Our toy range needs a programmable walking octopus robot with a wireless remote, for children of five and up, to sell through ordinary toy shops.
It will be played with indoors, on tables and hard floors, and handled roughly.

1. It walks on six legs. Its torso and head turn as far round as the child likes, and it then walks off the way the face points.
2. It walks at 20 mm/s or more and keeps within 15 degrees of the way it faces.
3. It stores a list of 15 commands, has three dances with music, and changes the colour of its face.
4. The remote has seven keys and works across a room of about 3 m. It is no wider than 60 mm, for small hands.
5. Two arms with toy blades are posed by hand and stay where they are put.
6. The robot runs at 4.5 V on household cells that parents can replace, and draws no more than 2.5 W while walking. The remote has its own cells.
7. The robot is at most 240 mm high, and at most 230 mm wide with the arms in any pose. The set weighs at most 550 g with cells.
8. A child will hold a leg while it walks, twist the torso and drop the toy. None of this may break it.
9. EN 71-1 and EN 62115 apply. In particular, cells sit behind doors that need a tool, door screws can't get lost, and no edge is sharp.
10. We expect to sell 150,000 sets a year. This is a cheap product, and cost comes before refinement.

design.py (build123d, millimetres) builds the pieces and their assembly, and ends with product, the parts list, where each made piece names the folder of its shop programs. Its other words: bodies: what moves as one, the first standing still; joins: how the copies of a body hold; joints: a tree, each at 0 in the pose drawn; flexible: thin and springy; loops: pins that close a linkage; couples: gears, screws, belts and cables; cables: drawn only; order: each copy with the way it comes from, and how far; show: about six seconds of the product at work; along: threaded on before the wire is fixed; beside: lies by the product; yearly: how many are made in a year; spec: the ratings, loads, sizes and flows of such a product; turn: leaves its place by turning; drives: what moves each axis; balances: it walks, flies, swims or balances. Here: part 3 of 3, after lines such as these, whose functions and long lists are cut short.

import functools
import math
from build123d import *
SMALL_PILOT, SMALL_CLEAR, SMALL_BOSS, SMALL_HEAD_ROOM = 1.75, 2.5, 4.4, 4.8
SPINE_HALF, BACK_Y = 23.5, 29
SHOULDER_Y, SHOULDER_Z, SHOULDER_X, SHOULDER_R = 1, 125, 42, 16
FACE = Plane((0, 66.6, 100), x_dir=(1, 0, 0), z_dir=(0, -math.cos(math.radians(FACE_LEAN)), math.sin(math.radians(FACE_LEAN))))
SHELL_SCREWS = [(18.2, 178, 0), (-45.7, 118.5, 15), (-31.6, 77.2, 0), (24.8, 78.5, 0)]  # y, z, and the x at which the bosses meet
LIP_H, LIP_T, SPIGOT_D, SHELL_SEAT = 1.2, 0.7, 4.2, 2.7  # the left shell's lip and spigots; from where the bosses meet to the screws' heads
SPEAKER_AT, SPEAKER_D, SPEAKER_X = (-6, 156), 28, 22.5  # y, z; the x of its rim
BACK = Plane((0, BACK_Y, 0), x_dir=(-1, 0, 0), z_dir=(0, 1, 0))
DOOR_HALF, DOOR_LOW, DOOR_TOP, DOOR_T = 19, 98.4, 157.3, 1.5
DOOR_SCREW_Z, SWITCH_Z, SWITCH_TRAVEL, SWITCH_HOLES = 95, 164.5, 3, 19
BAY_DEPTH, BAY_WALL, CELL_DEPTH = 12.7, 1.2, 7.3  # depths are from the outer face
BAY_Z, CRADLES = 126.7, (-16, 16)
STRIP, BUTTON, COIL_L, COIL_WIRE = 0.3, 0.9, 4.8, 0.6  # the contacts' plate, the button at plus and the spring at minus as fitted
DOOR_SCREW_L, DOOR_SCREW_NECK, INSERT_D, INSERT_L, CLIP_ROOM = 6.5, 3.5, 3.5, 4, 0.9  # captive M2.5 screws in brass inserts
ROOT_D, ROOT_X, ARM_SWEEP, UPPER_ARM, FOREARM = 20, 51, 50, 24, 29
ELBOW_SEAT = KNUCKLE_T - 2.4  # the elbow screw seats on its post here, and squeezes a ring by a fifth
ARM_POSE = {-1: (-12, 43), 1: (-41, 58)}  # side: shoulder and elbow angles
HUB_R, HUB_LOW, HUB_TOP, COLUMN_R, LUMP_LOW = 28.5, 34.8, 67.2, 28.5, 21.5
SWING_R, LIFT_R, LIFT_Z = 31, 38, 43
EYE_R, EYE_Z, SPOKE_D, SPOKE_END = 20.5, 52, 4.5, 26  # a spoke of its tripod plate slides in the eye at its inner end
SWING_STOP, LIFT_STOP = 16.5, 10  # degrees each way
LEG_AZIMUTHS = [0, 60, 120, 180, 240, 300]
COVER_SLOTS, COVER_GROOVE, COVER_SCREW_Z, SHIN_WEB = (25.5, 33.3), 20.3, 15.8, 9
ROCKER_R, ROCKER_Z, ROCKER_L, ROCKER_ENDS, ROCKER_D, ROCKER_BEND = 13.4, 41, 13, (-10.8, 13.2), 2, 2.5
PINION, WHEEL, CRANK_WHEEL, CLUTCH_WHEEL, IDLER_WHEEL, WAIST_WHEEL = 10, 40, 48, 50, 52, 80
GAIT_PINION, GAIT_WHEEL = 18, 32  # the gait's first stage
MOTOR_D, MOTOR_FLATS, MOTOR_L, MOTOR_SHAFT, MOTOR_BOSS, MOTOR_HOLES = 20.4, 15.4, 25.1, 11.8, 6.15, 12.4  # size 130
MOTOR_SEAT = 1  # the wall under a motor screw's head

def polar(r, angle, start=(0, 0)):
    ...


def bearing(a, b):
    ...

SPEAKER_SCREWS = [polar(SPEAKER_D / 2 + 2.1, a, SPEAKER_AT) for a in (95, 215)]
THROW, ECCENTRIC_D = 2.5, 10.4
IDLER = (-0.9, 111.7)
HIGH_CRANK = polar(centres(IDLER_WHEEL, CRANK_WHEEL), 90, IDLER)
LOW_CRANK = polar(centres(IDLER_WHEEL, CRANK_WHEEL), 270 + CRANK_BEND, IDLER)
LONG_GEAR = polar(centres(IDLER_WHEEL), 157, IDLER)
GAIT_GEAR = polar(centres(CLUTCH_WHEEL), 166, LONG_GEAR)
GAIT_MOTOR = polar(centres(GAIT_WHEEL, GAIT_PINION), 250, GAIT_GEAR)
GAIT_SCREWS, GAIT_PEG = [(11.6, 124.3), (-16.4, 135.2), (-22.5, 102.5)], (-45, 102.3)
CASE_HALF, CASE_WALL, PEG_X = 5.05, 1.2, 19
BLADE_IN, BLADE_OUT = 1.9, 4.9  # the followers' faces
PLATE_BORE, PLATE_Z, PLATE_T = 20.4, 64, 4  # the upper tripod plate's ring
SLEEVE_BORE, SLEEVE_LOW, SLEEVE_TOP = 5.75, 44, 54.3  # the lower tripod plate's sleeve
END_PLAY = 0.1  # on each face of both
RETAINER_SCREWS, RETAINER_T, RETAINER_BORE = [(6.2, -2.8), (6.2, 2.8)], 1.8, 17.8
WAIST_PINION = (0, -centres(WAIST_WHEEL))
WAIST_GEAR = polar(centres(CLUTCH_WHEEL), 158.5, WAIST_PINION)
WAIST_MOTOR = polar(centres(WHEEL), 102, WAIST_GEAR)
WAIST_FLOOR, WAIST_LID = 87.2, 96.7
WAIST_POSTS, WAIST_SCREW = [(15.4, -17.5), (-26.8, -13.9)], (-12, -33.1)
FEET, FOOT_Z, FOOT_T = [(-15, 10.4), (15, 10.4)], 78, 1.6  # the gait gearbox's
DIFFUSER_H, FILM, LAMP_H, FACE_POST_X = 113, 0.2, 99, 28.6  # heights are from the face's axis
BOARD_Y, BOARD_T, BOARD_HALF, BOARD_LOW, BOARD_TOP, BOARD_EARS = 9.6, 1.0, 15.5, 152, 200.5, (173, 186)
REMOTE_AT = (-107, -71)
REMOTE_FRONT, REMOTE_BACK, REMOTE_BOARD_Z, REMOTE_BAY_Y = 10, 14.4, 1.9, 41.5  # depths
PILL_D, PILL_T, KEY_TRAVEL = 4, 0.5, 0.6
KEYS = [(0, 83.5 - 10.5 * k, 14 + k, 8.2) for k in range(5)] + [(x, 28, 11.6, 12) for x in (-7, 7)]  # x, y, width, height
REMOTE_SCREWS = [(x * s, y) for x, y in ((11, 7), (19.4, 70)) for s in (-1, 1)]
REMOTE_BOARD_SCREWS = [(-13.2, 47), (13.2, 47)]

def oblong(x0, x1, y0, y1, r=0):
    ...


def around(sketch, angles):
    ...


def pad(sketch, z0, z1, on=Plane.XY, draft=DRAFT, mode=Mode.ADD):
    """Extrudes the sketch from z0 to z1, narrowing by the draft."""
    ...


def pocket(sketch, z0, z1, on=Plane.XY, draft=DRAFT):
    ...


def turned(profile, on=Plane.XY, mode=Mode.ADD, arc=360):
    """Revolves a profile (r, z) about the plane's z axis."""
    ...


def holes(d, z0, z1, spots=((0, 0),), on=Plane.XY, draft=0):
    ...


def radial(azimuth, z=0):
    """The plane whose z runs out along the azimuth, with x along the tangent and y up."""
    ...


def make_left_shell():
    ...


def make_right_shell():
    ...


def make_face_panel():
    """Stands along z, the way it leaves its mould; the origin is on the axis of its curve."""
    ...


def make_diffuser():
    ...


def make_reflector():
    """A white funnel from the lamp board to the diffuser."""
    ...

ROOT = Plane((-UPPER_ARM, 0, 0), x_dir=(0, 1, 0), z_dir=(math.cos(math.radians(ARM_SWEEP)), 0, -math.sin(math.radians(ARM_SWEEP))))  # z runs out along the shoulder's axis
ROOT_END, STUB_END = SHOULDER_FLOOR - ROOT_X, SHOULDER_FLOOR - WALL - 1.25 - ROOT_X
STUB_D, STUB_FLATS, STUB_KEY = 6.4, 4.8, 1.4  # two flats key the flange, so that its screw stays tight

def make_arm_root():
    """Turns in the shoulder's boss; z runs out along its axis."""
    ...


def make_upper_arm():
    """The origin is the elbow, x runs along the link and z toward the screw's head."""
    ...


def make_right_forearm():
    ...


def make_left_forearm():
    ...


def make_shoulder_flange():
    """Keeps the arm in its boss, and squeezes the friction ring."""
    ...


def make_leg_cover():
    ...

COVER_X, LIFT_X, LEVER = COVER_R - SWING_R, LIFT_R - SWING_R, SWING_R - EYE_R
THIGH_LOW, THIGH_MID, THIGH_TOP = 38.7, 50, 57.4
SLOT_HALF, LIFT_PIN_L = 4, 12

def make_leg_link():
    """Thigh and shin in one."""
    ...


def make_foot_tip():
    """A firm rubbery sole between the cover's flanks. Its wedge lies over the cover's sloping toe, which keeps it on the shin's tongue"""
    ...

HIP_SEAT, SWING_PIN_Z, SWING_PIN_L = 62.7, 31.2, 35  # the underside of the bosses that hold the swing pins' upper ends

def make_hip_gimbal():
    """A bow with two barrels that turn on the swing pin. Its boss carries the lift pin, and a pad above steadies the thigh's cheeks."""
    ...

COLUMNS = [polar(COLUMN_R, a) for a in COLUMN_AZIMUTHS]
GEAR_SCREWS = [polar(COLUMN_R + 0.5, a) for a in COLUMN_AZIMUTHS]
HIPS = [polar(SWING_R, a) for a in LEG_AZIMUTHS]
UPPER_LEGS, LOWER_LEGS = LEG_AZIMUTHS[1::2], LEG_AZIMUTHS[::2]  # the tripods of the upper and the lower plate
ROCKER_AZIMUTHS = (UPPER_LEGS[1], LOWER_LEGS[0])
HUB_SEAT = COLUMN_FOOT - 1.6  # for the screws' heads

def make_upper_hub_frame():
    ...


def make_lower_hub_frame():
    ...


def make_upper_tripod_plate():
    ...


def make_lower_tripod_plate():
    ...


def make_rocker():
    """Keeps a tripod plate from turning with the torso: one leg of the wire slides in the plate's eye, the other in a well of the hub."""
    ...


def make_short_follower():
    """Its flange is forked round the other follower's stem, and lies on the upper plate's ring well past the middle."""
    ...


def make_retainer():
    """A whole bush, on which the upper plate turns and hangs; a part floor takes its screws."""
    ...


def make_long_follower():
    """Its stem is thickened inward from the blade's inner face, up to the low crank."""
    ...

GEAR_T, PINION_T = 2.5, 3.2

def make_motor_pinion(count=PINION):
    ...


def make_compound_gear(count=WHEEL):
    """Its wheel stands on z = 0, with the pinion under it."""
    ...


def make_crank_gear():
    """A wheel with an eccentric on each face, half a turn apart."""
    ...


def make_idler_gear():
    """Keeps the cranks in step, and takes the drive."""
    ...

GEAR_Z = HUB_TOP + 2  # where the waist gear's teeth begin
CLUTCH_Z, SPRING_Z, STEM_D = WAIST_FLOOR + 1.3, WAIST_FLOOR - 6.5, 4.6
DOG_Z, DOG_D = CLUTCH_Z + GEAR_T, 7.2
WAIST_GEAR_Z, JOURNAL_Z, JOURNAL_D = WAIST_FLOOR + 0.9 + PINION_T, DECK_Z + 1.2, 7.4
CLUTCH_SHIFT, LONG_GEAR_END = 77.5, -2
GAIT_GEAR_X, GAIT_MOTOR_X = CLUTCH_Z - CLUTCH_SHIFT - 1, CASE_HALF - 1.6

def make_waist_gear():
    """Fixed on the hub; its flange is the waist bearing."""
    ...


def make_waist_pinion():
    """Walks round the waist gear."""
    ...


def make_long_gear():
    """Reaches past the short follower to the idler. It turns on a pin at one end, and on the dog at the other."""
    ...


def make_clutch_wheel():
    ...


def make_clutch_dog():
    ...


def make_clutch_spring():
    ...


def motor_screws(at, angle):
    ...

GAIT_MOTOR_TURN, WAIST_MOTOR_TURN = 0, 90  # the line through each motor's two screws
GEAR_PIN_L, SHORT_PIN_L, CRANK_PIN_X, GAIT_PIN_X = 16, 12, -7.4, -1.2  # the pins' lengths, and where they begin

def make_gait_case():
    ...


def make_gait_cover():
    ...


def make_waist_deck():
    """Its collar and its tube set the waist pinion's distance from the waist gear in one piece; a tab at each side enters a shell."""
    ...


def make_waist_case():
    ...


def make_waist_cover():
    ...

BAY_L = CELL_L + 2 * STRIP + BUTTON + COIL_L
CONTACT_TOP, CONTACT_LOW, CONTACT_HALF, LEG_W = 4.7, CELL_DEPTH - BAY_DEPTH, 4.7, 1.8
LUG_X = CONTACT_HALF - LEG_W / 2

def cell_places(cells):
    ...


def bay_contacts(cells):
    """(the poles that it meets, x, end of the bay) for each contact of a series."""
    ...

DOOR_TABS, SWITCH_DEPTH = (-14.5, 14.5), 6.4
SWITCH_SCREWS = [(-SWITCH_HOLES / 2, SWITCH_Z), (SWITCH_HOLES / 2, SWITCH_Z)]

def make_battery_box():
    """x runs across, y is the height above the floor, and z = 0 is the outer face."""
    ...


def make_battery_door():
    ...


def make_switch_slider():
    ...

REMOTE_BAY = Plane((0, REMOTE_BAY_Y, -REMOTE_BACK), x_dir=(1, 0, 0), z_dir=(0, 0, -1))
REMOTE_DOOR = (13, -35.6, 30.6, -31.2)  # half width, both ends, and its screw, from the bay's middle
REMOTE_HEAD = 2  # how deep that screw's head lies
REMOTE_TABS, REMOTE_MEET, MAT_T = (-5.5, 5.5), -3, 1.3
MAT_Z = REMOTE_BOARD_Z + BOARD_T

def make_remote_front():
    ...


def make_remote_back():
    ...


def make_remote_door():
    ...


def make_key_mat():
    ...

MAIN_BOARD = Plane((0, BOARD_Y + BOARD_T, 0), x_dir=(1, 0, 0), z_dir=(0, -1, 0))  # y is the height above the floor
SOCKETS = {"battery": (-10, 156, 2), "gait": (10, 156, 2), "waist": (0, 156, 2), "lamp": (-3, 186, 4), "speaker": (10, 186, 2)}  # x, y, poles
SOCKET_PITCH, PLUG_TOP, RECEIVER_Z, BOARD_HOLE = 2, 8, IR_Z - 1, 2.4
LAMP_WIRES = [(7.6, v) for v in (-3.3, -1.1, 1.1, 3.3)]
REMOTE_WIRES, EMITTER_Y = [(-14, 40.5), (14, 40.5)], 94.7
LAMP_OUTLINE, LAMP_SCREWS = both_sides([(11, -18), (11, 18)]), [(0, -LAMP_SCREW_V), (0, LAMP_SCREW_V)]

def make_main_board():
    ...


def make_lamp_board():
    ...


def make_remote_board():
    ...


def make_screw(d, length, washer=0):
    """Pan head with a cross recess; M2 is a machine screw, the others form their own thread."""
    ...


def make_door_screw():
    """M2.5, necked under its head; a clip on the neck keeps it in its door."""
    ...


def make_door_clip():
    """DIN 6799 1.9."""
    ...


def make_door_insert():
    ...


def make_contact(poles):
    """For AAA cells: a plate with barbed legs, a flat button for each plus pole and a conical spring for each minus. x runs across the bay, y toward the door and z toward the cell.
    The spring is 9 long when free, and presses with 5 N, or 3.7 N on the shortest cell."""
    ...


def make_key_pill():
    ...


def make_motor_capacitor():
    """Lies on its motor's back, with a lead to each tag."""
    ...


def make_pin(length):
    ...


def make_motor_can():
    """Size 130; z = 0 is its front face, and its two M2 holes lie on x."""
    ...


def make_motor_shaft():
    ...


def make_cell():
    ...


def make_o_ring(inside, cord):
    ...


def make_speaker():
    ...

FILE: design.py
def make_switch_body():
    with BuildPart() as p:
        pad(oblong(-11.6, 11.6, -3, 3), 0, -0.5, draft=0)
        pad(oblong(-6.5, 6.5, -3, 3), 0, -5, draft=0)
        holes(SMALL_CLEAR, 0, -0.5, [(x, 0) for x, _ in SWITCH_SCREWS])
        pocket(oblong(-1.55 - SWITCH_TRAVEL / 2, 1.55 + SWITCH_TRAVEL / 2, -1.55, 1.55), 0, -2.05, draft=0)
        for x in (-4, 0, 4):
            pad(oblong(x - 0.2, x + 0.2, -0.9, 0.9), -5, -7.5, draft=0)
    return p.part


def make_switch_lever():
    with BuildPart() as p:
        pad(oblong(-1.5, 1.5, -1.5, 1.5), -2, SWITCH_DEPTH - 2.4, draft=0)
    return p.part


def make_socket(poles):
    """JST PH header with its keyed plug in it."""
    with BuildPart() as p:
        pad(oblong(-poles - 0.95, poles + 0.95, -2.25, 2.25), 0, 6, draft=0)
        pad(oblong(-poles - 0.4, poles + 0.4, -1.5, 1.5), 6, PLUG_TOP, draft=0)
        pad(oblong(-0.6, 0.6, 1.5, 2.1), 6, 7.5, draft=0)
    return p.part


def make_receiver():
    with BuildPart() as p:
        pad(oblong(-3, 3, -3.5, 3), 0, 2.4, draft=0)
        turned([(0, 2.4), (1.8, 2.4), (1.8, 3.9, 1.4), (0, 3.9)])
    return p.part


def make_emitter():
    with BuildPart() as p:
        turned([(0, 0), (1.9, 0), (1.9, 1), (1.5, 1), (1.5, 5.2, 1.4), (0, 5.2)])
        pad(around(oblong(1, 1.5, -0.25, 0.25), (0, 180)), 0, -4, draft=0)
    return p.part


# ---------------------------------------------------------------- where things stand

def facing(point, way, turn=0):
    """A place whose z axis points that way."""
    x = (0, 1, 0) if abs(way[0]) > 0.9 else (1, 0, 0)
    return Plane(point, x_dir=x, z_dir=way).location * Rot(0, 0, turn)


def across(spot, x, turn=0, way=1):
    return facing((x, *spot), (way, 0, 0), turn)


def meshed(at, count, other, other_count, other_turn):
    """The turn of a gear whose teeth lie in the gaps of the other."""
    line = bearing(other, at)
    return line + 180 + 180 / count - (other_turn - line) * other_count / count


def xyz(place, point=(0, 0, 0)):
    return [round(c, 4) for c in (place * Pos(*point)).position]


def heading(place, way):
    return [round(a - b, 5) for a, b in zip((place * Pos(*way)).position, place.position)]


UPPER_PLATE, LOWER_PLATE = Pos(0, THROW, 0), Pos(0, -THROW, 0)
SWINGS = [-math.degrees(math.asin((THROW if a in UPPER_LEGS else -THROW) * math.cos(math.radians(a)) / LEVER)) for a in LEG_AZIMUTHS]
LEGS = [Rot(0, 0, a) * Pos(SWING_R, 0, 0) * Rot(0, 0, swing) for a, swing in zip(LEG_AZIMUTHS, SWINGS)]
ROCKERS = [radial(a, ROCKER_Z).offset(ROCKER_R).location for a in ROCKER_AZIMUTHS]  # the plates slide on their upper legs; the lower ones stay in the wells

IDLER_TURN = meshed(IDLER, IDLER_WHEEL, LOW_CRANK, CRANK_WHEEL, 0)
LONG_TURN = meshed(LONG_GEAR, PINION, IDLER, IDLER_WHEEL, IDLER_TURN)
GAIT_TURN = meshed(GAIT_GEAR, PINION, LONG_GEAR, CLUTCH_WHEEL, LONG_TURN)
GAIT_PINION_TURN = meshed(GAIT_MOTOR, GAIT_PINION, GAIT_GEAR, GAIT_WHEEL, GAIT_TURN)
CLUTCH_TURN = meshed(WAIST_PINION, PINION, (0, 0), WAIST_WHEEL, 0)
WAIST_TURN = meshed(WAIST_GEAR, PINION, WAIST_PINION, CLUTCH_WHEEL, CLUTCH_TURN)
WAIST_PINION_TURN = meshed(WAIST_MOTOR, PINION, WAIST_GEAR, WHEEL, WAIST_TURN)
CLUTCHES = [across(LONG_GEAR, -CLUTCH_SHIFT, LONG_TURN), Pos(*WAIST_PINION, 0) * Rot(0, 0, CLUTCH_TURN)]
MOTORS = [across(GAIT_MOTOR, GAIT_MOTOR_X, GAIT_MOTOR_TURN), facing((*WAIST_MOTOR, WAIST_LID + 1.6), (0, 0, -1), WAIST_MOTOR_TURN)]

SIDES = (1, -1)  # the robot's left, then its right

UPPER_ARMS = [
    Pos(side * ROOT_X, SHOULDER_Y, SHOULDER_Z) * Rot(ARM_POSE[side][0], 0, 0)
    * Plane((0, 0, 0), x_dir=(side * math.cos(math.radians(ARM_SWEEP)), -math.sin(math.radians(ARM_SWEEP)), 0), z_dir=(-side * math.sin(math.radians(ARM_SWEEP)), -math.cos(math.radians(ARM_SWEEP)), 0)).location
    * Pos(UPPER_ARM, 0, 0)
    for side in SIDES
]
SHOULDERS = [place * ROOT.location for place in UPPER_ARMS]
FOREARMS = [place * Rot(0, 0, side * ARM_POSE[side][1]) for place, side in zip(UPPER_ARMS, SIDES)]
FLIP = Rot(180, 0, 0)

REMOTE_PLACE = Pos(*REMOTE_AT, 0) * Rot(90, 0, 0)
BAYS = [(BACK.location * Pos(0, BAY_Z, 0), 3), (REMOTE_PLACE * REMOTE_BAY.location, 2)]
CONTACTS = [(poles, bay * Plane((x, end * BAY_L / 2, -CELL_DEPTH), x_dir=(end, 0, 0), z_dir=(0, -end, 0)).location) for bay, cells in BAYS for poles, x, end in bay_contacts(cells)]
CELLS = [bay * facing((x, (BAY_L / 2 - STRIP - COIL_L) * -(-1) ** k, -CELL_DEPTH), (0, (-1) ** k, 0)) for bay, cells in BAYS for k, x in enumerate(cell_places(cells))]
DOOR_SCREWS = [BACK.location * Pos(0, DOOR_SCREW_Z, 0), BAYS[1][0] * Pos(0, REMOTE_DOOR[3], -REMOTE_HEAD)]
SWITCH = BACK.location * Pos(0, SWITCH_Z, 0)
SOCKET_PLACES = {name: MAIN_BOARD.location * Pos(x, y, BOARD_T) for name, (x, y, _) in SOCKETS.items()}
LAMP = FACE.location * Pos(0, 0, LAMP_H - BOARD_T)

if __name__ == "__main__":
    link, cover, tip, gimbal, rocker = make_leg_link(), make_leg_cover(), make_foot_tip(), make_hip_gimbal(), make_rocker()
    crank, can, shaft, capacitor = make_crank_gear(), make_motor_can(), make_motor_shaft(), make_motor_capacitor()
    wheel, dog = make_clutch_wheel(), make_clutch_dog()
    root, upper_arm, flange, ring_, cell = make_arm_root(), make_upper_arm(), make_shoulder_flange(), make_o_ring(7, 1.5), make_cell()
    door_screw, clip, insert, pill, small_socket = make_door_screw(), make_door_clip(), make_door_insert(), make_key_pill(), make_socket(2)
    screw, small_screw, gear_pin = make_screw(2.6, 8), make_screw(2.2, 6), make_pin(GEAR_PIN_L)
    assembly = Compound(children=[
        make_upper_hub_frame(),  # Upper hub frame-1
        make_lower_hub_frame(),  # Lower hub frame-1
        make_waist_gear(),  # Waist gear-1
        *[Pos(*spot, GEAR_Z) * make_screw(2.2, 7) for spot in GEAR_SCREWS],  # Waist gear screw
        *[Pos(*spot, HUB_SEAT) * FLIP * screw for spot in COLUMNS],  # Hub screw
        *[Pos(*spot, SWING_PIN_Z) * make_pin(SWING_PIN_L) for spot in HIPS],  # Swing pin
        *[leg * gimbal for leg in LEGS],  # Hip gimbal
        *[leg * link for leg in LEGS],  # Leg link
        *[leg * facing((LIFT_X, -LIFT_PIN_L / 2, LIFT_Z), (0, 1, 0)) * make_pin(LIFT_PIN_L) for leg in LEGS],  # Hip pin
        *[leg * Pos(COVER_X, 0, 0) * cover for leg in LEGS],  # Leg cover
        *[leg * tip for leg in LEGS],  # Foot tip
        *[leg * across((0, COVER_SCREW_Z), COVER_X + SHIN_WEB - 1.6, way=-1) * screw for leg in LEGS],  # Cover screw
        UPPER_PLATE * make_upper_tripod_plate(),  # Upper tripod plate-1
        LOWER_PLATE * make_lower_tripod_plate(),  # Lower tripod plate-1
        *[place * rocker for place in ROCKERS],  # Rocker
        UPPER_PLATE * make_short_follower(),  # Short follower-1
        LOWER_PLATE * make_long_follower(),  # Long follower-1
        UPPER_PLATE * make_retainer(),  # Retainer-1
        *[UPPER_PLATE * Pos(*spot, PLATE_Z - END_PLAY - RETAINER_T) * FLIP * make_screw(2.2, 6.5) for spot in RETAINER_SCREWS],  # Retainer screw
        LOWER_PLATE * Pos(0, 0, SLEEVE_LOW - END_PLAY) * FLIP * make_screw(2.2, 8, 8),  # Swivel screw-1
        make_waist_deck(),  # Waist deck-1
        make_gait_case(),  # Gait case-1
        make_gait_cover(),  # Gait cover-1
        *[across(spot, CASE_HALF + CASE_WALL) * screw for spot in GAIT_SCREWS],  # Gait screw
        *[Pos(*spot, FOOT_Z + FOOT_T + 0.02) * make_screw(2.2, 5, 6.5) for spot in FEET],  # Foot screw
        *[across(spot, 0) * crank for spot in (LOW_CRANK, HIGH_CRANK)],  # Crank gear
        across(IDLER, 0, IDLER_TURN) * make_idler_gear(),  # Idler gear-1
        across(GAIT_GEAR, GAIT_GEAR_X, GAIT_TURN) * FLIP * make_compound_gear(GAIT_WHEEL),  # Gait compound gear-1
        Pos(*WAIST_GEAR, WAIST_GEAR_Z) * Rot(0, 0, WAIST_TURN) * make_compound_gear(),  # Compound gear-1
        *[across(spot, CRANK_PIN_X) * gear_pin for spot in (LOW_CRANK, IDLER, HIGH_CRANK)],  # Gear pin
        across(GAIT_GEAR, GAIT_PIN_X) * gear_pin,  # Gear pin-4
        Pos(*WAIST_GEAR, WAIST_LID + 1 - GEAR_PIN_L) * gear_pin,  # Gear pin-5
        across(LONG_GEAR, CRANK_PIN_X) * make_pin(SHORT_PIN_L),  # Short pin-1
        MOTORS[0] * can,  # Gait motor can-1
        MOTORS[1] * can,  # Motor can-1
        MOTORS[0] * shaft,  # Gait motor shaft-1
        MOTORS[1] * shaft,  # Motor shaft-1
        *[place * capacitor for place in MOTORS],  # Motor capacitor
        *[place * Pos(*spot, MOTOR_SEAT) * make_screw(2, 3) for place in MOTORS for spot in motor_screws((0, 0), 0)],  # Motor screw
        across(GAIT_MOTOR, GAIT_GEAR_X - GEAR_T - 0.7, GAIT_PINION_TURN) * make_motor_pinion(GAIT_PINION),  # Gait pinion-1
        Pos(*WAIST_MOTOR, WAIST_GEAR_Z - 0.8) * Rot(0, 0, WAIST_PINION_TURN) * make_motor_pinion(),  # Motor pinion-1
        make_waist_case(),  # Waist case-1
        make_waist_cover(),  # Waist cover-1
        Pos(*WAIST_SCREW, WAIST_LID + 1.6) * screw,  # Waist screw-1
        *[Pos(*spot, WAIST_LID + 1.6) * make_screw(2.6, 19) for spot in WAIST_POSTS],  # Deck screw
        CLUTCHES[0] * make_long_gear(),  # Long gear-1
        CLUTCHES[1] * make_waist_pinion(),  # Waist pinion-1
        CLUTCHES[0] * Pos(0, 0, SPRING_Z) * make_clutch_spring(),  # Gait clutch spring-1
        CLUTCHES[1] * Pos(0, 0, SPRING_Z) * make_clutch_spring(),  # Clutch spring-1
        *[place * wheel for place in CLUTCHES],  # Clutch wheel
        *[place * dog for place in CLUTCHES],  # Clutch dog
        *[place * Pos(0, 0, DOG_Z + 3.7) * small_screw for place in CLUTCHES],  # Clutch screw
        make_left_shell(),  # Left shell-1
        make_right_shell(),  # Right shell-1
        *[across((y, z), meet - SHELL_SEAT, way=-1) * screw for y, z, meet in SHELL_SCREWS],  # Shell screw
        FACE.location * make_face_panel(),  # Face panel-1
        FACE.location * Pos(0, 0, DIFFUSER_H - FILM) * make_diffuser(),  # Diffuser-1
        FACE.location * make_reflector(),  # Reflector-1
        *[FACE.location * Pos(x, 0, DIFFUSER_H - FILM - 1.3) * FLIP * small_screw for x in (-FACE_POST_X, FACE_POST_X)],  # Reflector screw
        LAMP * make_lamp_board(),  # Lamp board-1
        *[LAMP * Pos(*spot, 0) * FLIP * small_screw for spot in LAMP_SCREWS],  # Lamp screw
        MAIN_BOARD.location * make_main_board(),  # Main board-1
        *[SOCKET_PLACES[name] * small_socket for name in ("battery", "gait", "waist", "speaker")],  # Socket
        SOCKET_PLACES["lamp"] * make_socket(4),  # Lamp socket-1
        facing((0, BOARD_Y + BOARD_T, RECEIVER_Z), (0, 1, 0), 180) * make_receiver(),  # Infrared receiver-1
        across(SPEAKER_AT, SPEAKER_X) * make_speaker(),  # Speaker-1
        *[across(spot, SPEAKER_X - 2.5, way=-1) * make_screw(2.2, 4.5, 6.5) for spot in SPEAKER_SCREWS],  # Speaker screw
        BACK.location * make_battery_box(),  # Battery box-1
        BACK.location * make_battery_door(),  # Battery door-1
        *[place * door_screw for place in DOOR_SCREWS],  # Door screw
        *[place * Pos(0, 0, -DOOR_T - 0.8) * clip for place in DOOR_SCREWS],  # Door clip
        *[place * Pos(0, 0, -DOOR_T - 0.1 - CLIP_ROOM) * insert for place in DOOR_SCREWS],  # Door insert
        SWITCH * Pos(0, 0, -SWITCH_DEPTH) * make_switch_body(),  # Switch body-1
        SWITCH * Pos(-SWITCH_TRAVEL / 2, 0, -SWITCH_DEPTH) * make_switch_lever(),  # Switch lever-1
        SWITCH * Pos(-SWITCH_TRAVEL / 2, 0, 0) * make_switch_slider(),  # Switch slider-1
        *[BACK.location * Pos(*spot, -SWITCH_DEPTH - 0.5) * FLIP * make_screw(2.2, 5) for spot in SWITCH_SCREWS],  # Switch screw
        *[place * make_contact(poles) for poles, place in CONTACTS if poles == "+"],  # Plus contact
        *[place * make_contact(poles) for poles, place in CONTACTS if poles == "-"],  # Minus contact
        *[place * make_contact(poles) for poles, place in CONTACTS if poles == "+-"],  # Left bridge contact
        *[place * make_contact(poles) for poles, place in CONTACTS if poles == "-+"],  # Right bridge contact
        *[place * cell for place in CELLS],  # Cell
        *[place * root for place in SHOULDERS],  # Arm root
        *[place * upper_arm for place in UPPER_ARMS],  # Upper arm
        FOREARMS[0] * make_left_forearm(),  # Left forearm-1
        FOREARMS[1] * make_right_forearm(),  # Right forearm-1
        *[place * Pos(0, 0, ELBOW_SEAT - 0.4) * make_o_ring(5, 1) for place in FOREARMS],  # Elbow ring
        *[place * Pos(0, 0, ELBOW_SEAT) * make_screw(2.6, 8, 7.4) for place in FOREARMS],  # Elbow screw
        *[place * Pos(0, 0, STUB_END + 0.625) * ring_ for place in SHOULDERS],  # Friction ring
        *[place * Pos(0, 0, STUB_END) * FLIP * flange for place in SHOULDERS],  # Shoulder flange
        *[place * Pos(0, 0, STUB_END - STUB_KEY - 1.6) * FLIP * screw for place in SHOULDERS],  # Shoulder screw
        REMOTE_PLACE * make_remote_front(),  # Remote front-1
        REMOTE_PLACE * make_remote_back(),  # Remote back-1
        REMOTE_PLACE * make_key_mat(),  # Key mat-1
        *[REMOTE_PLACE * Pos(x, y, MAT_Z + KEY_TRAVEL) * pill for x, y, _, _ in KEYS],  # Key pill
        REMOTE_PLACE * Pos(0, 0, REMOTE_BOARD_Z) * make_remote_board(),  # Remote board-1
        REMOTE_PLACE * facing((0, EMITTER_Y, REMOTE_BOARD_Z - 0.25), (0, 1, 0)) * make_emitter(),  # Infrared emitter-1
        *[REMOTE_PLACE * Pos(*spot, REMOTE_BOARD_Z) * FLIP * small_screw for spot in REMOTE_BOARD_SCREWS],  # Remote board screw
        *[REMOTE_PLACE * Pos(*spot, REMOTE_MEET - 1.6) * FLIP * small_screw for spot in REMOTE_SCREWS],  # Remote screw
        BAYS[1][0] * make_remote_door(),  # Remote door-1
    ])


# ---------------------------------------------------------------- product

def made(folder, material, finish, **more):
    return {"folder": folder, "material": material, "finish": finish, **more}


def copies(name, count, first=1):
    return [f"{name}-{k}" for k in range(first, first + count)]


def washer_head(d, pitch, length):
    return {"bought": f"washer-head tapping screw {d}x{length}", "material": "steel", "finish": "zinc steel", "threads": [{"male": True, "d": d, "pitch": -pitch, "from": [0, 0, 0], "to": [0, 0, -length]}]}


def hinge(name, on, moves, at, axis, **more):
    return {"name": name, "type": "hinge", "on": on, "moves": moves, "at": list(at), "axis": list(axis), **more}


def put(names, way, travel=30):
    return {"put": [names] if isinstance(names, str) else names, "from": list(way), "travel": travel}


def group(name, first, *steps):
    return {"group": name, "steps": [{"put": [first]}, *steps]}


WHITE, BLACK, NATURAL = "#f0eff5 plastic", "#17171a plastic", "#efeadb plastic"
POM = "acetal (POM)"
MOTOR = "DC motor 130 with knurled shaft and M2 holes, 4.5 V 0.8 W, 0.8 A stalled"
STRONG_MOTOR = "DC motor 130 with knurled shaft and M2 holes, 4.5 V 1.05 W, 1.4 A stalled"  # the gait's: a quarter fewer turns of thicker wire
SLIDE_SWITCH = "slide switch, two positions, holes 19 apart, 3 A"
X, Y, Z, NX, NY, NZ = [1, 0, 0], [0, 1, 0], [0, 0, 1], [-1, 0, 0], [0, -1, 0], [0, 0, -1]
ARMS = list(zip((1, 2), ("left", "right"), SIDES, UPPER_ARMS))
ELBOW_RANGE = (-82, 120)
BEHIND_FACE = list(-FACE.z_dir)
CLUTCH_PIECES = [[spring, *[f"Clutch {name}-{k}" for name in ("wheel", "dog", "screw")]] for k, spring in enumerate(("Gait clutch spring-1", "Clutch spring-1"), 1)]
ROBOT_CONTACTS = ["Plus contact-1", "Left bridge contact-1", "Right bridge contact-1", "Minus contact-1"]
REMOTE_CONTACTS = ["Plus contact-2", "Left bridge contact-2", "Minus contact-2"]


def lead(colour, *points, on="torso", d=0.9):
    """A wire through the points: 28 AWG is 0.9 across, and the 26 AWG from the robot's cells 1."""
    points = [Vector(*p) for p in points]
    steps = [(b - a) / (b - a).length ** 2 for a, b in zip(points, points[1:])]
    ways = [(a + b).normalized() for a, b in zip(steps[:1] + steps, steps + steps[-1:])]
    return {"d": d, "finish": f"{colour} rubber", "through": [[on, [round(c, 2) for c in p], [round(c, 2) for c in way]] for p, way in zip(points, ways)]}


def plug(name, pole):
    """The last two points of a wire that ends in that plug."""
    x = (pole - (SOCKETS[name][2] - 1) / 2) * SOCKET_PITCH
    return [xyz(SOCKET_PLACES[name], (x, 0, PLUG_TOP + out)) for out in (1, 0)]


def tag(motor, pole):
    """The first two points of a wire that starts on that motor."""
    return [xyz(MOTORS[motor], (7.6 - 15.2 * pole, 0, -MOTOR_L - out)) for out in (2.1, 3)]


def lug(k, way):
    return xyz([place for poles, place in CONTACTS if len(poles) == 1][k], (way * LUG_X, CONTACT_LOW - BAY_WALL - 1.4, STRIP / 2))


def switch_tag(x):
    return xyz(SWITCH, (x, -0.9, -SWITCH_DEPTH - 6.8))


CABLES = [
    lead("red", lug(0, 1), (6.4, 13.6, 155.5), (1.6, 14.8, 159), (0, 15.8, 162.6), switch_tag(0), d=1),
    lead("red", switch_tag(4), (-4.2, 15.6, 162.6), (-7, 13.8, 156), (-10.5, 12.6, 151), (-11, 8, 148.8), (-11, 0.6, 148.2), (-11, -3.3, 152.1), *plug("battery", 0), d=1),
    lead("black", lug(1, 1), (-8.8, 13.6, 109), (-9, 13.6, 125), (-9, 13.4, 141), (-9, 8, 148.2), (-9, 0.6, 148.2), (-9, -3.3, 152.1), *plug("battery", 1), d=1),
    *[lead(colour, *tag(0, k), (-29, -26.4 - 14.2 * k, 114.4), (-27, -24 - 4 * k, 125), (-19, -15 - 1.5 * k, 141), (-9, -7 - 1.2 * k, 156 + k), (1, -5.4 - k, 160.4 + k), (8 + 2 * k, -3.4, 157.6), *plug("gait", k)) for k, colour in enumerate(("orange", "blue"))],
    *[lead(colour, *tag(1, k), (-16, -6 + 2.4 * k, 137), (-14, -6 + 1.4 * k, 147), (-7.6, -5.6, 154.6 - 1.4 * k), (-2.2 + 1.6 * k, -3.2 - k, 155.8 - 0.8 * k), *plug("waist", k)) for k, colour in enumerate(("yellow", "green"))],
    *[lead("white", (SPEAKER_X - 4, y, 165.3), (SPEAKER_X - 5, y, 165.6), (13 + k, -5, 171), (9.6 + 2 * k, -4, 181.5), *plug("speaker", k)) for k, y in enumerate((-7.6, -4.4))],
    *[lead(colour, xyz(LAMP, (*spot, 0)), xyz(LAMP, (*spot, -1)), xyz(LAMP, (3.4 + 1.4 * k, spot[1] + 4, -5)), (1.4 * k, -6.6, 168), (-5 + 2 * k, -4, 181.5), *plug("lamp", k))
      for k, (colour, spot) in enumerate(zip(("white", "red", "green", "blue"), LAMP_WIRES))],
    *[lead(colour, lug(k, way), *[xyz(REMOTE_PLACE, p) for p in ((0.78 * x, 22.5, 0.9), (x, 29, 0), (x, y - 4, -2.8), (x, y, REMOTE_BOARD_Z - 1), (x, y, REMOTE_BOARD_Z))], on="hub")
      for k, way, colour, (x, y) in zip((2, 3), (-1, 1), ("red", "black"), REMOTE_WIRES)],
]

product = {
    "name": "Six-legged programmable toy robot with remote",
    "yearly": 150000,
    "pieces": {
        **{name: made(name.lower().replace(" ", "_"), "ABS", WHITE) for name in (
            "Left shell", "Right shell", "Battery box", "Battery door", "Switch slider", "Reflector", "Arm root", "Upper arm", "Left forearm", "Right forearm",
            "Shoulder flange", "Leg cover", "Remote front", "Remote back", "Remote door")},
        **{name: made(name.lower().replace(" ", "_"), "ABS", BLACK) for name in (
            "Upper hub frame", "Lower hub frame", "Waist deck", "Gait case", "Gait cover", "Waist case", "Waist cover")},
        **{name: made(name.lower().replace(" ", "_"), POM, BLACK) for name in ("Hip gimbal", "Upper tripod plate", "Lower tripod plate")},
        **{name: made(name.lower().replace(" ", "_"), POM, NATURAL) for name in ("Waist gear", "Crank gear", "Compound gear", "Gait compound gear", "Clutch dog", "Long gear")},
        **{name: made(name.lower().replace(" ", "_"), "PA6", NATURAL) for name in ("Motor pinion", "Gait pinion", "Idler gear", "Clutch wheel", "Waist pinion", "Retainer")},
        **{name: made(name.lower().replace(" ", "_"), "PA6-GF30", BLACK) for name in ("Short follower", "Long follower")},
        "Leg link": made("leg_link", "PA6", BLACK),
        "Rocker": made("rocker", "spring steel", "steel"),
        "Face panel": made("face_panel", "PC", "#12141c plastic"),  # smoked: the lamps shine through it
        "Diffuser": made("diffuser", "PET", "white plastic"),
        "Foot tip": made("foot_tip", "TPE", "black rubber"),  # 80 Shore A: a softer sole would scrub harder
        "Key mat": made("key_mat", "silicone", "black rubber"),
        "Clutch spring": made("clutch_spring", "spring steel", "steel"),
        "Gait clutch spring": made("gait_clutch_spring", "spring steel", "steel"),
        **{name: {"bought": f"battery contact for AAA cells, {kind}", "material": "spring steel", "finish": "nickel", "flexible": True} for name, kind in (
            ("Plus contact", "button with solder lugs"), ("Minus contact", "conical spring with solder lugs"),
            ("Left bridge contact", "button and conical spring, left"), ("Right bridge contact", "button and conical spring, right"))},
        "Key pill": {"bought": "carbon contact pill 4x0.5, 100 ohm", "material": "silicone", "finish": "black rubber"},
        **{name: made(name.lower().replace(" ", "_"), "FR4", "green") for name in ("Main board", "Lamp board", "Remote board")},
        **{name + " screw": {"bought": "TAPPING 2.6x8"} for name in ("Hub", "Cover", "Gait", "Waist", "Shell", "Shoulder")},
        **{name + " screw": {"bought": "TAPPING 2.2x6"} for name in ("Clutch", "Reflector", "Lamp", "Remote board", "Remote")},
        "Waist gear screw": {"bought": "TAPPING 2.2x7"},
        "Retainer screw": {"bought": "TAPPING 2.2x6.5"},
        "Deck screw": {"bought": "TAPPING 2.6x19"},
        "Door screw": {"bought": "captive pan-head screw M2.5x6.5", "material": "steel", "finish": "zinc steel", "threads": [{"male": True, "d": 2.5, "pitch": 0.45, "from": [0, 0, -DOOR_SCREW_NECK], "to": [0, 0, -DOOR_SCREW_L]}]},
        "Door clip": {"bought": "DIN6799 1.9"},
        "Door insert": {"bought": "INSERT M2.5x4"},
        "Switch screw": {"bought": "TAPPING 2.2x5"},
        "Motor screw": {"bought": "ISO7045 M2x3"},
        "Elbow screw": washer_head(2.6, 1.17, 8),
        "Swivel screw": washer_head(2.2, 0.99, 8),
        "Foot screw": washer_head(2.2, 0.99, 5),
        "Speaker screw": washer_head(2.2, 0.99, 4.5),
        **{name + " pin": {"bought": f"pin 2x{length}, knurled at one end", "material": "steel", "finish": "blackened steel"} for name, length in (("Hip", LIFT_PIN_L), ("Swing", SWING_PIN_L), ("Short", SHORT_PIN_L))},
        "Gear pin": {"bought": "ISO2338 2x16"},
        "Friction ring": {"bought": "ORING 7x1.5"},
        "Elbow ring": {"bought": "ORING 5x1"},
        "Cell": {"bought": "CELL AAA", "grams": 11.5},
        **{name: {"bought": motor, "material": "steel", "finish": "zinc steel", "grams": 23, "threads": [{"male": False, "d": 2, "pitch": 0.4, "from": [x, y, 0], "to": [x, y, -2.5]} for x, y in motor_screws((0, 0), 0)]}
           for name, motor in (("Gait motor can", STRONG_MOTOR), ("Motor can", MOTOR))},
        **{name: {"bought": motor, "material": "steel", "finish": "steel", "grams": 0.9} for name, motor in (("Gait motor shaft", STRONG_MOTOR), ("Motor shaft", MOTOR))},
        "Motor capacitor": {"bought": "ceramic capacitor 100 nF 50 V", "finish": "#c98a2b plastic", "grams": 0.1},
        "Speaker": {"bought": "speaker 28 mm, 8 ohm 0.5 W", "material": "steel", "finish": "blackened steel", "grams": 5},
        "Switch body": {"bought": SLIDE_SWITCH, "material": "steel", "finish": "zinc steel", "grams": 1.2},
        "Switch lever": {"bought": SLIDE_SWITCH, "finish": "black plastic", "grams": 0.1},
        "Socket": {"bought": "JST PH header with plug, 2 poles, 2 A", "finish": "white plastic", "grams": 0.25},
        "Lamp socket": {"bought": "JST PH header with plug, 4 poles, 2 A", "finish": "white plastic", "grams": 0.45},
        "Infrared receiver": {"bought": "infrared receiver 38 kHz, 2.5 to 5.5 V 0.002 W", "finish": "black plastic", "grams": 0.2},
        "Infrared emitter": {"bought": "infrared LED 3 mm, 940 nm, 50 mA 0.06 W", "finish": "clear", "grams": 0.1},
    },
    "bodies": {
        "hub": ["Upper hub frame-1"],
        "torso": [
            "Left shell-1", "Right shell-1", *copies("Shell screw", 4), "Face panel-1", "Diffuser-1", "Reflector-1", *copies("Reflector screw", 2), "Lamp board-1", *copies("Lamp screw", 2),
            "Main board-1", *copies("Socket", 4), "Lamp socket-1", "Infrared receiver-1", "Speaker-1", *copies("Speaker screw", 2),
            "Battery box-1", "Battery door-1", "Door screw-1", "Door clip-1", "Door insert-1", "Switch body-1", *copies("Switch screw", 2), *ROBOT_CONTACTS, *copies("Cell", 3),
            "Waist deck-1", *copies("Deck screw", 2), *copies("Foot screw", 2), "Gait case-1", "Gait cover-1", *copies("Gait screw", 3), *copies("Gear pin", 5), "Short pin-1", "Waist case-1", "Waist cover-1", "Waist screw-1",
            "Gait motor can-1", "Motor can-1", *copies("Motor capacitor", 2), *copies("Motor screw", 4),
        ],
        "low crank": ["Crank gear-1"], "high crank": ["Crank gear-2"], "idler": ["Idler gear-1"], "gait gear": ["Gait compound gear-1"], "gait rotor": ["Gait motor shaft-1", "Gait pinion-1"],
        "long gear": ["Long gear-1", *CLUTCH_PIECES[0]], "clutch": ["Waist pinion-1", *CLUTCH_PIECES[1]],
        "waist train gear": ["Compound gear-1"], "waist rotor": ["Motor shaft-1", "Motor pinion-1"],
        "short follower": ["Short follower-1", "Retainer-1", *copies("Retainer screw", 2)], "long follower": ["Long follower-1", "Swivel screw-1"],
        "upper plate": ["Upper tripod plate-1"], "lower plate": ["Lower tripod plate-1"], "upper rocker": ["Rocker-1"], "lower rocker": ["Rocker-2"],
        **{f"gimbal {k}": [f"Hip gimbal-{k}"] for k in range(1, 7)},
        **{f"leg {k}": [f"{name}-{k}" for name in ("Leg link", "Hip pin", "Leg cover", "Foot tip", "Cover screw")] for k in range(1, 7)},
        **{f"{side} upper arm": [f"{name}-{k}" for name in ("Arm root", "Upper arm", "Shoulder flange", "Shoulder screw", "Friction ring")] for k, side, _, _ in ARMS},
        **{f"{side} forearm": [f"{side.title()} forearm-1", f"Elbow ring-{k}", f"Elbow screw-{k}"] for k, side, _, _ in ARMS},
        "slider": ["Switch lever-1", "Switch slider-1"],
    },
    "joins": [
        *[[f"Hip pin-{k}", f"Leg link-{k}", "press"] for k in range(1, 7)],
        *[[f"Swing pin-{k}", "Lower hub frame-1", "press"] for k in range(1, 7)],
        *[[f"Foot tip-{k}", f"Leg link-{k}", "press"] for k in range(1, 7)],
        ["Gait pinion-1", "Gait motor shaft-1", "press"], ["Motor pinion-1", "Motor shaft-1", "press"],
        *[[f"Upper arm-{k}", f"Arm root-{k}", "glue"] for k in (1, 2)],
        *[[name, "Battery box-1", "press"] for name in ROBOT_CONTACTS],
        *[[name, "Remote back-1", "press"] for name in REMOTE_CONTACTS],
        ["Short pin-1", "Gait case-1", "press"],
        ["Door insert-1", "Battery box-1", "press"], ["Door insert-2", "Remote back-1", "press"],
        *[[name, "Key mat-1", "overmould"] for name in copies("Key pill", len(KEYS))],
        *[[f"Motor capacitor-{k}", name, "solder"] for k, name in enumerate(("Gait motor can-1", "Motor can-1"), 1)],
        *[[name, "Main board-1", "solder"] for name in copies("Socket", 4) + ["Lamp socket-1", "Infrared receiver-1"]],
        ["Infrared emitter-1", "Remote board-1", "solder"],
    ],

    "joints": [
        hinge("waist", "hub", "torso", (0, 0, HUB_TOP + 1), Z),
        hinge("gait", "torso", "low crank", (0, *LOW_CRANK), X),
        hinge("high crank", "torso", "high crank", (0, *HIGH_CRANK), X),
        hinge("idler", "torso", "idler", (0, *IDLER), X),
        hinge("long gear", "torso", "long gear", (4, *LONG_GEAR), X),
        hinge("gait gear", "torso", "gait gear", (GAIT_GEAR_X, *GAIT_GEAR), X),
        hinge("gait rotor", "torso", "gait rotor", (0, *GAIT_MOTOR), X),
        hinge("clutch", "torso", "clutch", (*WAIST_PINION, SPRING_Z - 2), Z),
        hinge("waist train gear", "torso", "waist train gear", (*WAIST_GEAR, WAIST_GEAR_Z), Z),
        hinge("waist rotor", "torso", "waist rotor", (*WAIST_MOTOR, WAIST_LID + 4), Z),
        hinge("short follower", "low crank", "short follower", (BLADE_IN + 1.5, LOW_CRANK[0] + THROW, LOW_CRANK[1]), X),
        hinge("long follower", "low crank", "long follower", (-BLADE_IN - 1.5, LOW_CRANK[0] - THROW, LOW_CRANK[1]), X),
        hinge("upper swivel", "short follower", "upper plate", (0, THROW, PLATE_Z + PLATE_T / 2), Z),
        hinge("lower swivel", "long follower", "lower plate", (0, -THROW, (SLEEVE_LOW + SLEEVE_TOP) / 2), Z),
        *[{"name": f"{name} rocker", "type": "turn-slide", "on": f"{name} plate", "moves": f"{name} rocker", "at": xyz(plate * radial(a, ROCKER_Z).offset(ROCKER_R).location), "axis": Y,
           "range": {"slide": sorted([-0.1 * way, (2 * THROW + 0.1) * way]), "turn": [-12, 12]}} for name, plate, a, way in zip(("upper", "lower"), (UPPER_PLATE, LOWER_PLATE), ROCKER_AZIMUTHS, (1, -1))],
        # The cranks' throw swings each leg 13.8 degrees and lifts it 8.2 degrees each way; the hips' ranges end at the hub's stops, which a forced leg meets
        *[hinge(f"hip swing {k}", "hub", f"gimbal {k}", xyz(leg, (0, 0, THIGH_MID)), Z, range=[round(-SWING_STOP - swing, 1), round(SWING_STOP - swing, 1)]) for k, (leg, swing) in enumerate(zip(LEGS, SWINGS), 1)],
        *[hinge(f"hip lift {k}", f"gimbal {k}", f"leg {k}", xyz(leg, (LIFT_X, 0, LIFT_Z)), heading(leg, NY), range=[-LIFT_STOP, LIFT_STOP]) for k, leg in enumerate(LEGS, 1)],
        *[hinge(f"{side} shoulder", "torso", f"{side} upper arm", (way * (SHOULDER_X - 2), SHOULDER_Y, SHOULDER_Z), X, holds_by=[f"Friction ring-{k}", f"{side.title()} shell-1"]) for k, side, way, _ in ARMS],
        *[hinge(f"{side} elbow", f"{side} upper arm", f"{side} forearm", xyz(place), heading(place, (0, 0, way)), range=[a - ARM_POSE[way][1] for a in ELBOW_RANGE],
                holds_by=[f"Elbow ring-{k}", f"Upper arm-{k}"]) for k, side, way, place in ARMS],
        {"name": "switch", "type": "slide", "on": "torso", "moves": "slider", "at": xyz(SWITCH, (-SWITCH_TRAVEL / 2, 0, -SWITCH_DEPTH - 1)), "axis": NX, "range": [0, SWITCH_TRAVEL]},
    ],
    "loops": [
        {"between": ["short follower", "high crank"], "at": [BLADE_IN + 1.5, HIGH_CRANK[0] + THROW, HIGH_CRANK[1]], "axis": X},
        {"between": ["long follower", "high crank"], "at": [-BLADE_IN - 1.5, HIGH_CRANK[0] - THROW, HIGH_CRANK[1]], "axis": X},
        *[{"type": "slot", "between": ["upper plate" if a in UPPER_LEGS else "lower plate", f"leg {k}"], "at": xyz(leg, (-LEVER, 0, EYE_Z)), "axis": Z, "along": [*polar(1, a), 0]} for k, (a, leg) in enumerate(zip(LEG_AZIMUTHS, LEGS), 1)],
        *[{"type": "slot", "between": ["hub", f"{name} rocker"], "at": xyz(place, (t, -ROCKER_L, 0)), "axis": Y, "along": Z} for name, place in zip(("upper", "lower"), ROCKERS) for t in (-5, 5)],
    ],
    "couples": [
        {"follows": "idler", "drive": "gait", "ratio": -CRANK_WHEEL / IDLER_WHEEL, "between": ["Idler gear-1", "Crank gear-1"]},
        {"follows": "high crank", "drive": "idler", "ratio": -IDLER_WHEEL / CRANK_WHEEL, "between": ["Crank gear-2", "Idler gear-1"]},
        {"follows": "long gear", "drive": "idler", "ratio": -IDLER_WHEEL / PINION, "between": ["Long gear-1", "Idler gear-1"]},
        {"follows": "gait gear", "drive": "long gear", "ratio": -CLUTCH_WHEEL / PINION, "between": ["Gait compound gear-1", "Clutch wheel-1"]},
        {"follows": "gait rotor", "drive": "gait gear", "ratio": -GAIT_WHEEL / GAIT_PINION, "between": ["Gait pinion-1", "Gait compound gear-1"]},
        {"follows": "clutch", "drive": "waist", "ratio": WAIST_WHEEL / PINION, "between": ["Waist pinion-1", "Waist gear-1"]},
        {"follows": "waist train gear", "drive": "clutch", "ratio": -CLUTCH_WHEEL / PINION, "between": ["Compound gear-1", "Clutch wheel-2"]},
        {"follows": "waist rotor", "drive": "waist train gear", "ratio": -WHEEL / PINION, "between": ["Motor pinion-1", "Compound gear-1"]},
    ],
    # The gait's motor gives 0.88 mN m at 6100 rpm and stalls at 7.1, the waist's gives it at 4350 rpm and stalls at 5.3; the waist's three meshes pass 73% of it, and the gait's four 69%.
    # Gait: 42.7 to 1, 143 rpm. Waist: 160 to 1, 27 rpm. The peak of each is where its clutch slips: the gait's at 23 mN m and 0.67 A, the waist's at 34 mN m and 0.37 A.
    "drives": [
        {"joint": "gait", "by": ["Gait motor can-1", "Gait motor shaft-1"], "rated": 0.026, "peak": 0.094, "speed": 855},
        {"joint": "waist", "by": ["Motor can-1", "Motor shaft-1"], "rated": 0.1, "peak": 0.27, "speed": 160},
    ],
    "balances": True,
    "beside": ["Remote front-1", "Remote back-1"],
    # Rails: 4.5 V from three AAA cells, through the slide switch, a 1.1 A resettable fuse and Q16, Q17 against reversed cells; 0.48 A walking, under 1.1 A dancing, about 2 A while the gait motor starts. The controller starts the motors one after the other.
    # Controller and receiver have a rail of their own, which D1 and C2 hold up while a motor starts.
    # Motors: bridges Q1 to Q8, whose gates the controller switches one by one; gait at socket J2, waist at J3, and 100 nF across the tags of each.
    # Speaker: voice chip U4, which stores the music, and its bridge Q12 to Q15, J4. Lamps: Q9 to Q11, J5.
    # The infrared receiver sits on the main board. There are no brakes or encoders, and the slide switch is the stop. No wire crosses the waist.
    # Remote: 3 V from its own two AAA cells, through a 0.2 A resettable fuse and a guard against reversed cells; 50 mA while it sends.
    "cables": CABLES,
    "order": [
        {"put": ["Upper hub frame-1"]},
        put("Waist gear-1", Z), put(copies("Waist gear screw", 6), Z),
        *[group(f"{name} clutch", stem, *[put(piece, way) for piece in CLUTCH_PIECES[k]]) for k, name, stem, way in ((0, "gait", "Long gear-1", X), (1, "waist", "Waist pinion-1", Z))],
        group("gait gearbox", "Gait case-1",
              put(["Gait motor can-1", "Gait motor shaft-1"], NX), put("Motor capacitor-1", NX), put(copies("Motor screw", 2), X), put("Gait pinion-1", X),
              put([*copies("Gear pin", 4), "Short pin-1"], X), put("Long follower-1", X), put(copies("Crank gear", 2), X), put("Idler gear-1", X), put("Short follower-1", X),
              put("Gait compound gear-1", X), put("@gait clutch", X), put("Gait cover-1", X), put(copies("Gait screw", 3), X)),
        group("waist motor", "Waist cover-1", put(["Motor can-1", "Motor shaft-1"], Z), put("Motor capacitor-2", Z), put(copies("Motor screw", 2, 3), NZ), put("Motor pinion-1", NZ)),
        group("drive", "Waist deck-1", put("Waist case-1", Z), put("@waist clutch", Z), put("Gear pin-5", Z), put("Compound gear-1", Z), put("@waist motor", Z),
              put(["Waist screw-1", *copies("Deck screw", 2)], Z), {"put": ["@gait gearbox"], "path": [[0, 0, 10], [0, 1.5, 0], [0, 0, 80]]}, put(copies("Foot screw", 2), Z, 80)),
        put("@drive", Z, 40),
        group("upper tripod", "Upper tripod plate-1", put("Rocker-1", NY)),
        {"put": ["@upper tripod"], "path": [[0, 0, -6], [0, -THROW, 0], [0, 0, -35]]},
        {"put": ["Retainer-1"], "path": [[0, 0, -7], [0, -0.3, 0], [0, 0, -40]]}, put(copies("Retainer screw", 2), NZ),
        group("lower tripod", "Lower tripod plate-1", put("Rocker-2", Y)),
        put("@lower tripod", NZ), put("Swivel screw-1", NZ),
        put("Lower hub frame-1", NZ), put(copies("Hub screw", 6), NZ),
        # Each leg is built on the bench, slid into the closed hub onto its spoke, and pinned from below
        *[step for k, (a, leg) in enumerate(zip(LEG_AZIMUTHS, LEGS), 1) for step in (
            group(f"leg {k}", f"Leg link-{k}", put(f"Hip gimbal-{k}", Z), put(f"Hip pin-{k}", heading(leg, NY)), put(f"Foot tip-{k}", NZ), put(f"Leg cover-{k}", heading(leg, X)), put(f"Cover screw-{k}", heading(leg, NX), 12)),
            put(f"@leg {k}", [*polar(1, a), 0]), put(f"Swing pin-{k}", NZ, 50))],
        *[group(f"{side} arm", f"Upper arm-{k}", put(f"Arm root-{k}", heading(place * ROOT.location, NZ)), put(f"{side.title()} forearm-1", heading(place, NZ)),
                put(f"Elbow ring-{k}", heading(place, Z), 8), put(f"Elbow screw-{k}", heading(place, Z), 12)) for k, side, _, place in ARMS],
        group("left side", "Left shell-1", put("Speaker-1", NX), put(copies("Speaker screw", 2), NX), put("@left arm", X), put("Friction ring-1", NX), put("Shoulder flange-1", NX), put("Shoulder screw-1", NX)),
        put("@left side", X, 60),
        group("face", "Face panel-1", put("Diffuser-1", BEHIND_FACE), put("Reflector-1", BEHIND_FACE), put(copies("Reflector screw", 2), BEHIND_FACE), put("Lamp board-1", BEHIND_FACE), put(copies("Lamp screw", 2), BEHIND_FACE)),
        put("@face", NX, 80),
        group("main board", "Main board-1", put([*copies("Socket", 4), "Lamp socket-1"], NY), put("Infrared receiver-1", Y)),
        put("@main board", NX, 60),
        group("battery box", "Battery box-1", put("Door insert-1", Y), put(ROBOT_CONTACTS, Y), put("Switch slider-1", NY), put(["Switch body-1", "Switch lever-1"], NY), put(copies("Switch screw", 2), NY)),
        put("@battery box", NX, 60),
        group("right side", "Right shell-1", put("@right arm", NX), put("Friction ring-2", X), put("Shoulder flange-2", X), put("Shoulder screw-2", X)),
        put("@right side", NX, 60), put(copies("Shell screw", 4), NX, 65),
        put(copies("Cell", 3), Y),
        *[group(name.lower(), f"{name}-1", put(f"Door screw-{k}", Y), put(f"Door clip-{k}", heading(place, NX), 8)) for k, name, place in zip((1, 2), ("Battery door", "Remote door"), DOOR_SCREWS)],
        {"put": ["@battery door"], "path": [[0, 0.2, -1.6], [0, 15, 0]], "turn": {"at": [0, BACK_Y - DOOR_T, DOOR_TOP], "axis": X, "angle": 6.5}},
        group("remote board", "Remote board-1", put("Infrared emitter-1", Z)),
        group("remote back", "Remote back-1", put("Door insert-2", Y), put(REMOTE_CONTACTS, Y)),
        group("keys", "Key mat-1", put(copies("Key pill", len(KEYS)), Y)),
        group("remote", "Remote front-1", put("@keys", Y), put("@remote board", Y), put(copies("Remote board screw", 2), Y), put("@remote back", Y), put(copies("Remote screw", 4), Y), put(copies("Cell", 2, 4), Y),
              {"put": ["@remote door"], "path": [[0, 0.2, 1.8], [0, 15, 0]], "turn": {"at": xyz(BAYS[1][0], (0, REMOTE_DOOR[2], -DOOR_T - REMOTE_HEAD)), "axis": NX, "angle": 6.5}}),
        put("@remote", Z),
    ],
    "show": [
        {"move": {"switch": SWITCH_TRAVEL, "left shoulder": 30, "right shoulder": -40, "left elbow": -50, "right elbow": 35}, "seconds": 1},
        {"light": True, "move": {"gait": 720, "waist": 0}, "seconds": 2.7, "steady": True},
        {"move": {"waist": 360, "gait": 720}, "seconds": 2.3, "steady": True},
        {"move": {"gait": 1080, "waist": 360, "left shoulder": 0, "right shoulder": 0, "left elbow": 0, "right elbow": 0}, "seconds": 1.4, "steady": True},
    ],
    "spec": {"grams": 410, "size": [None, None, 210], "volts": 4.5, "watts": 2.5},  # the remote runs on 3 V
}
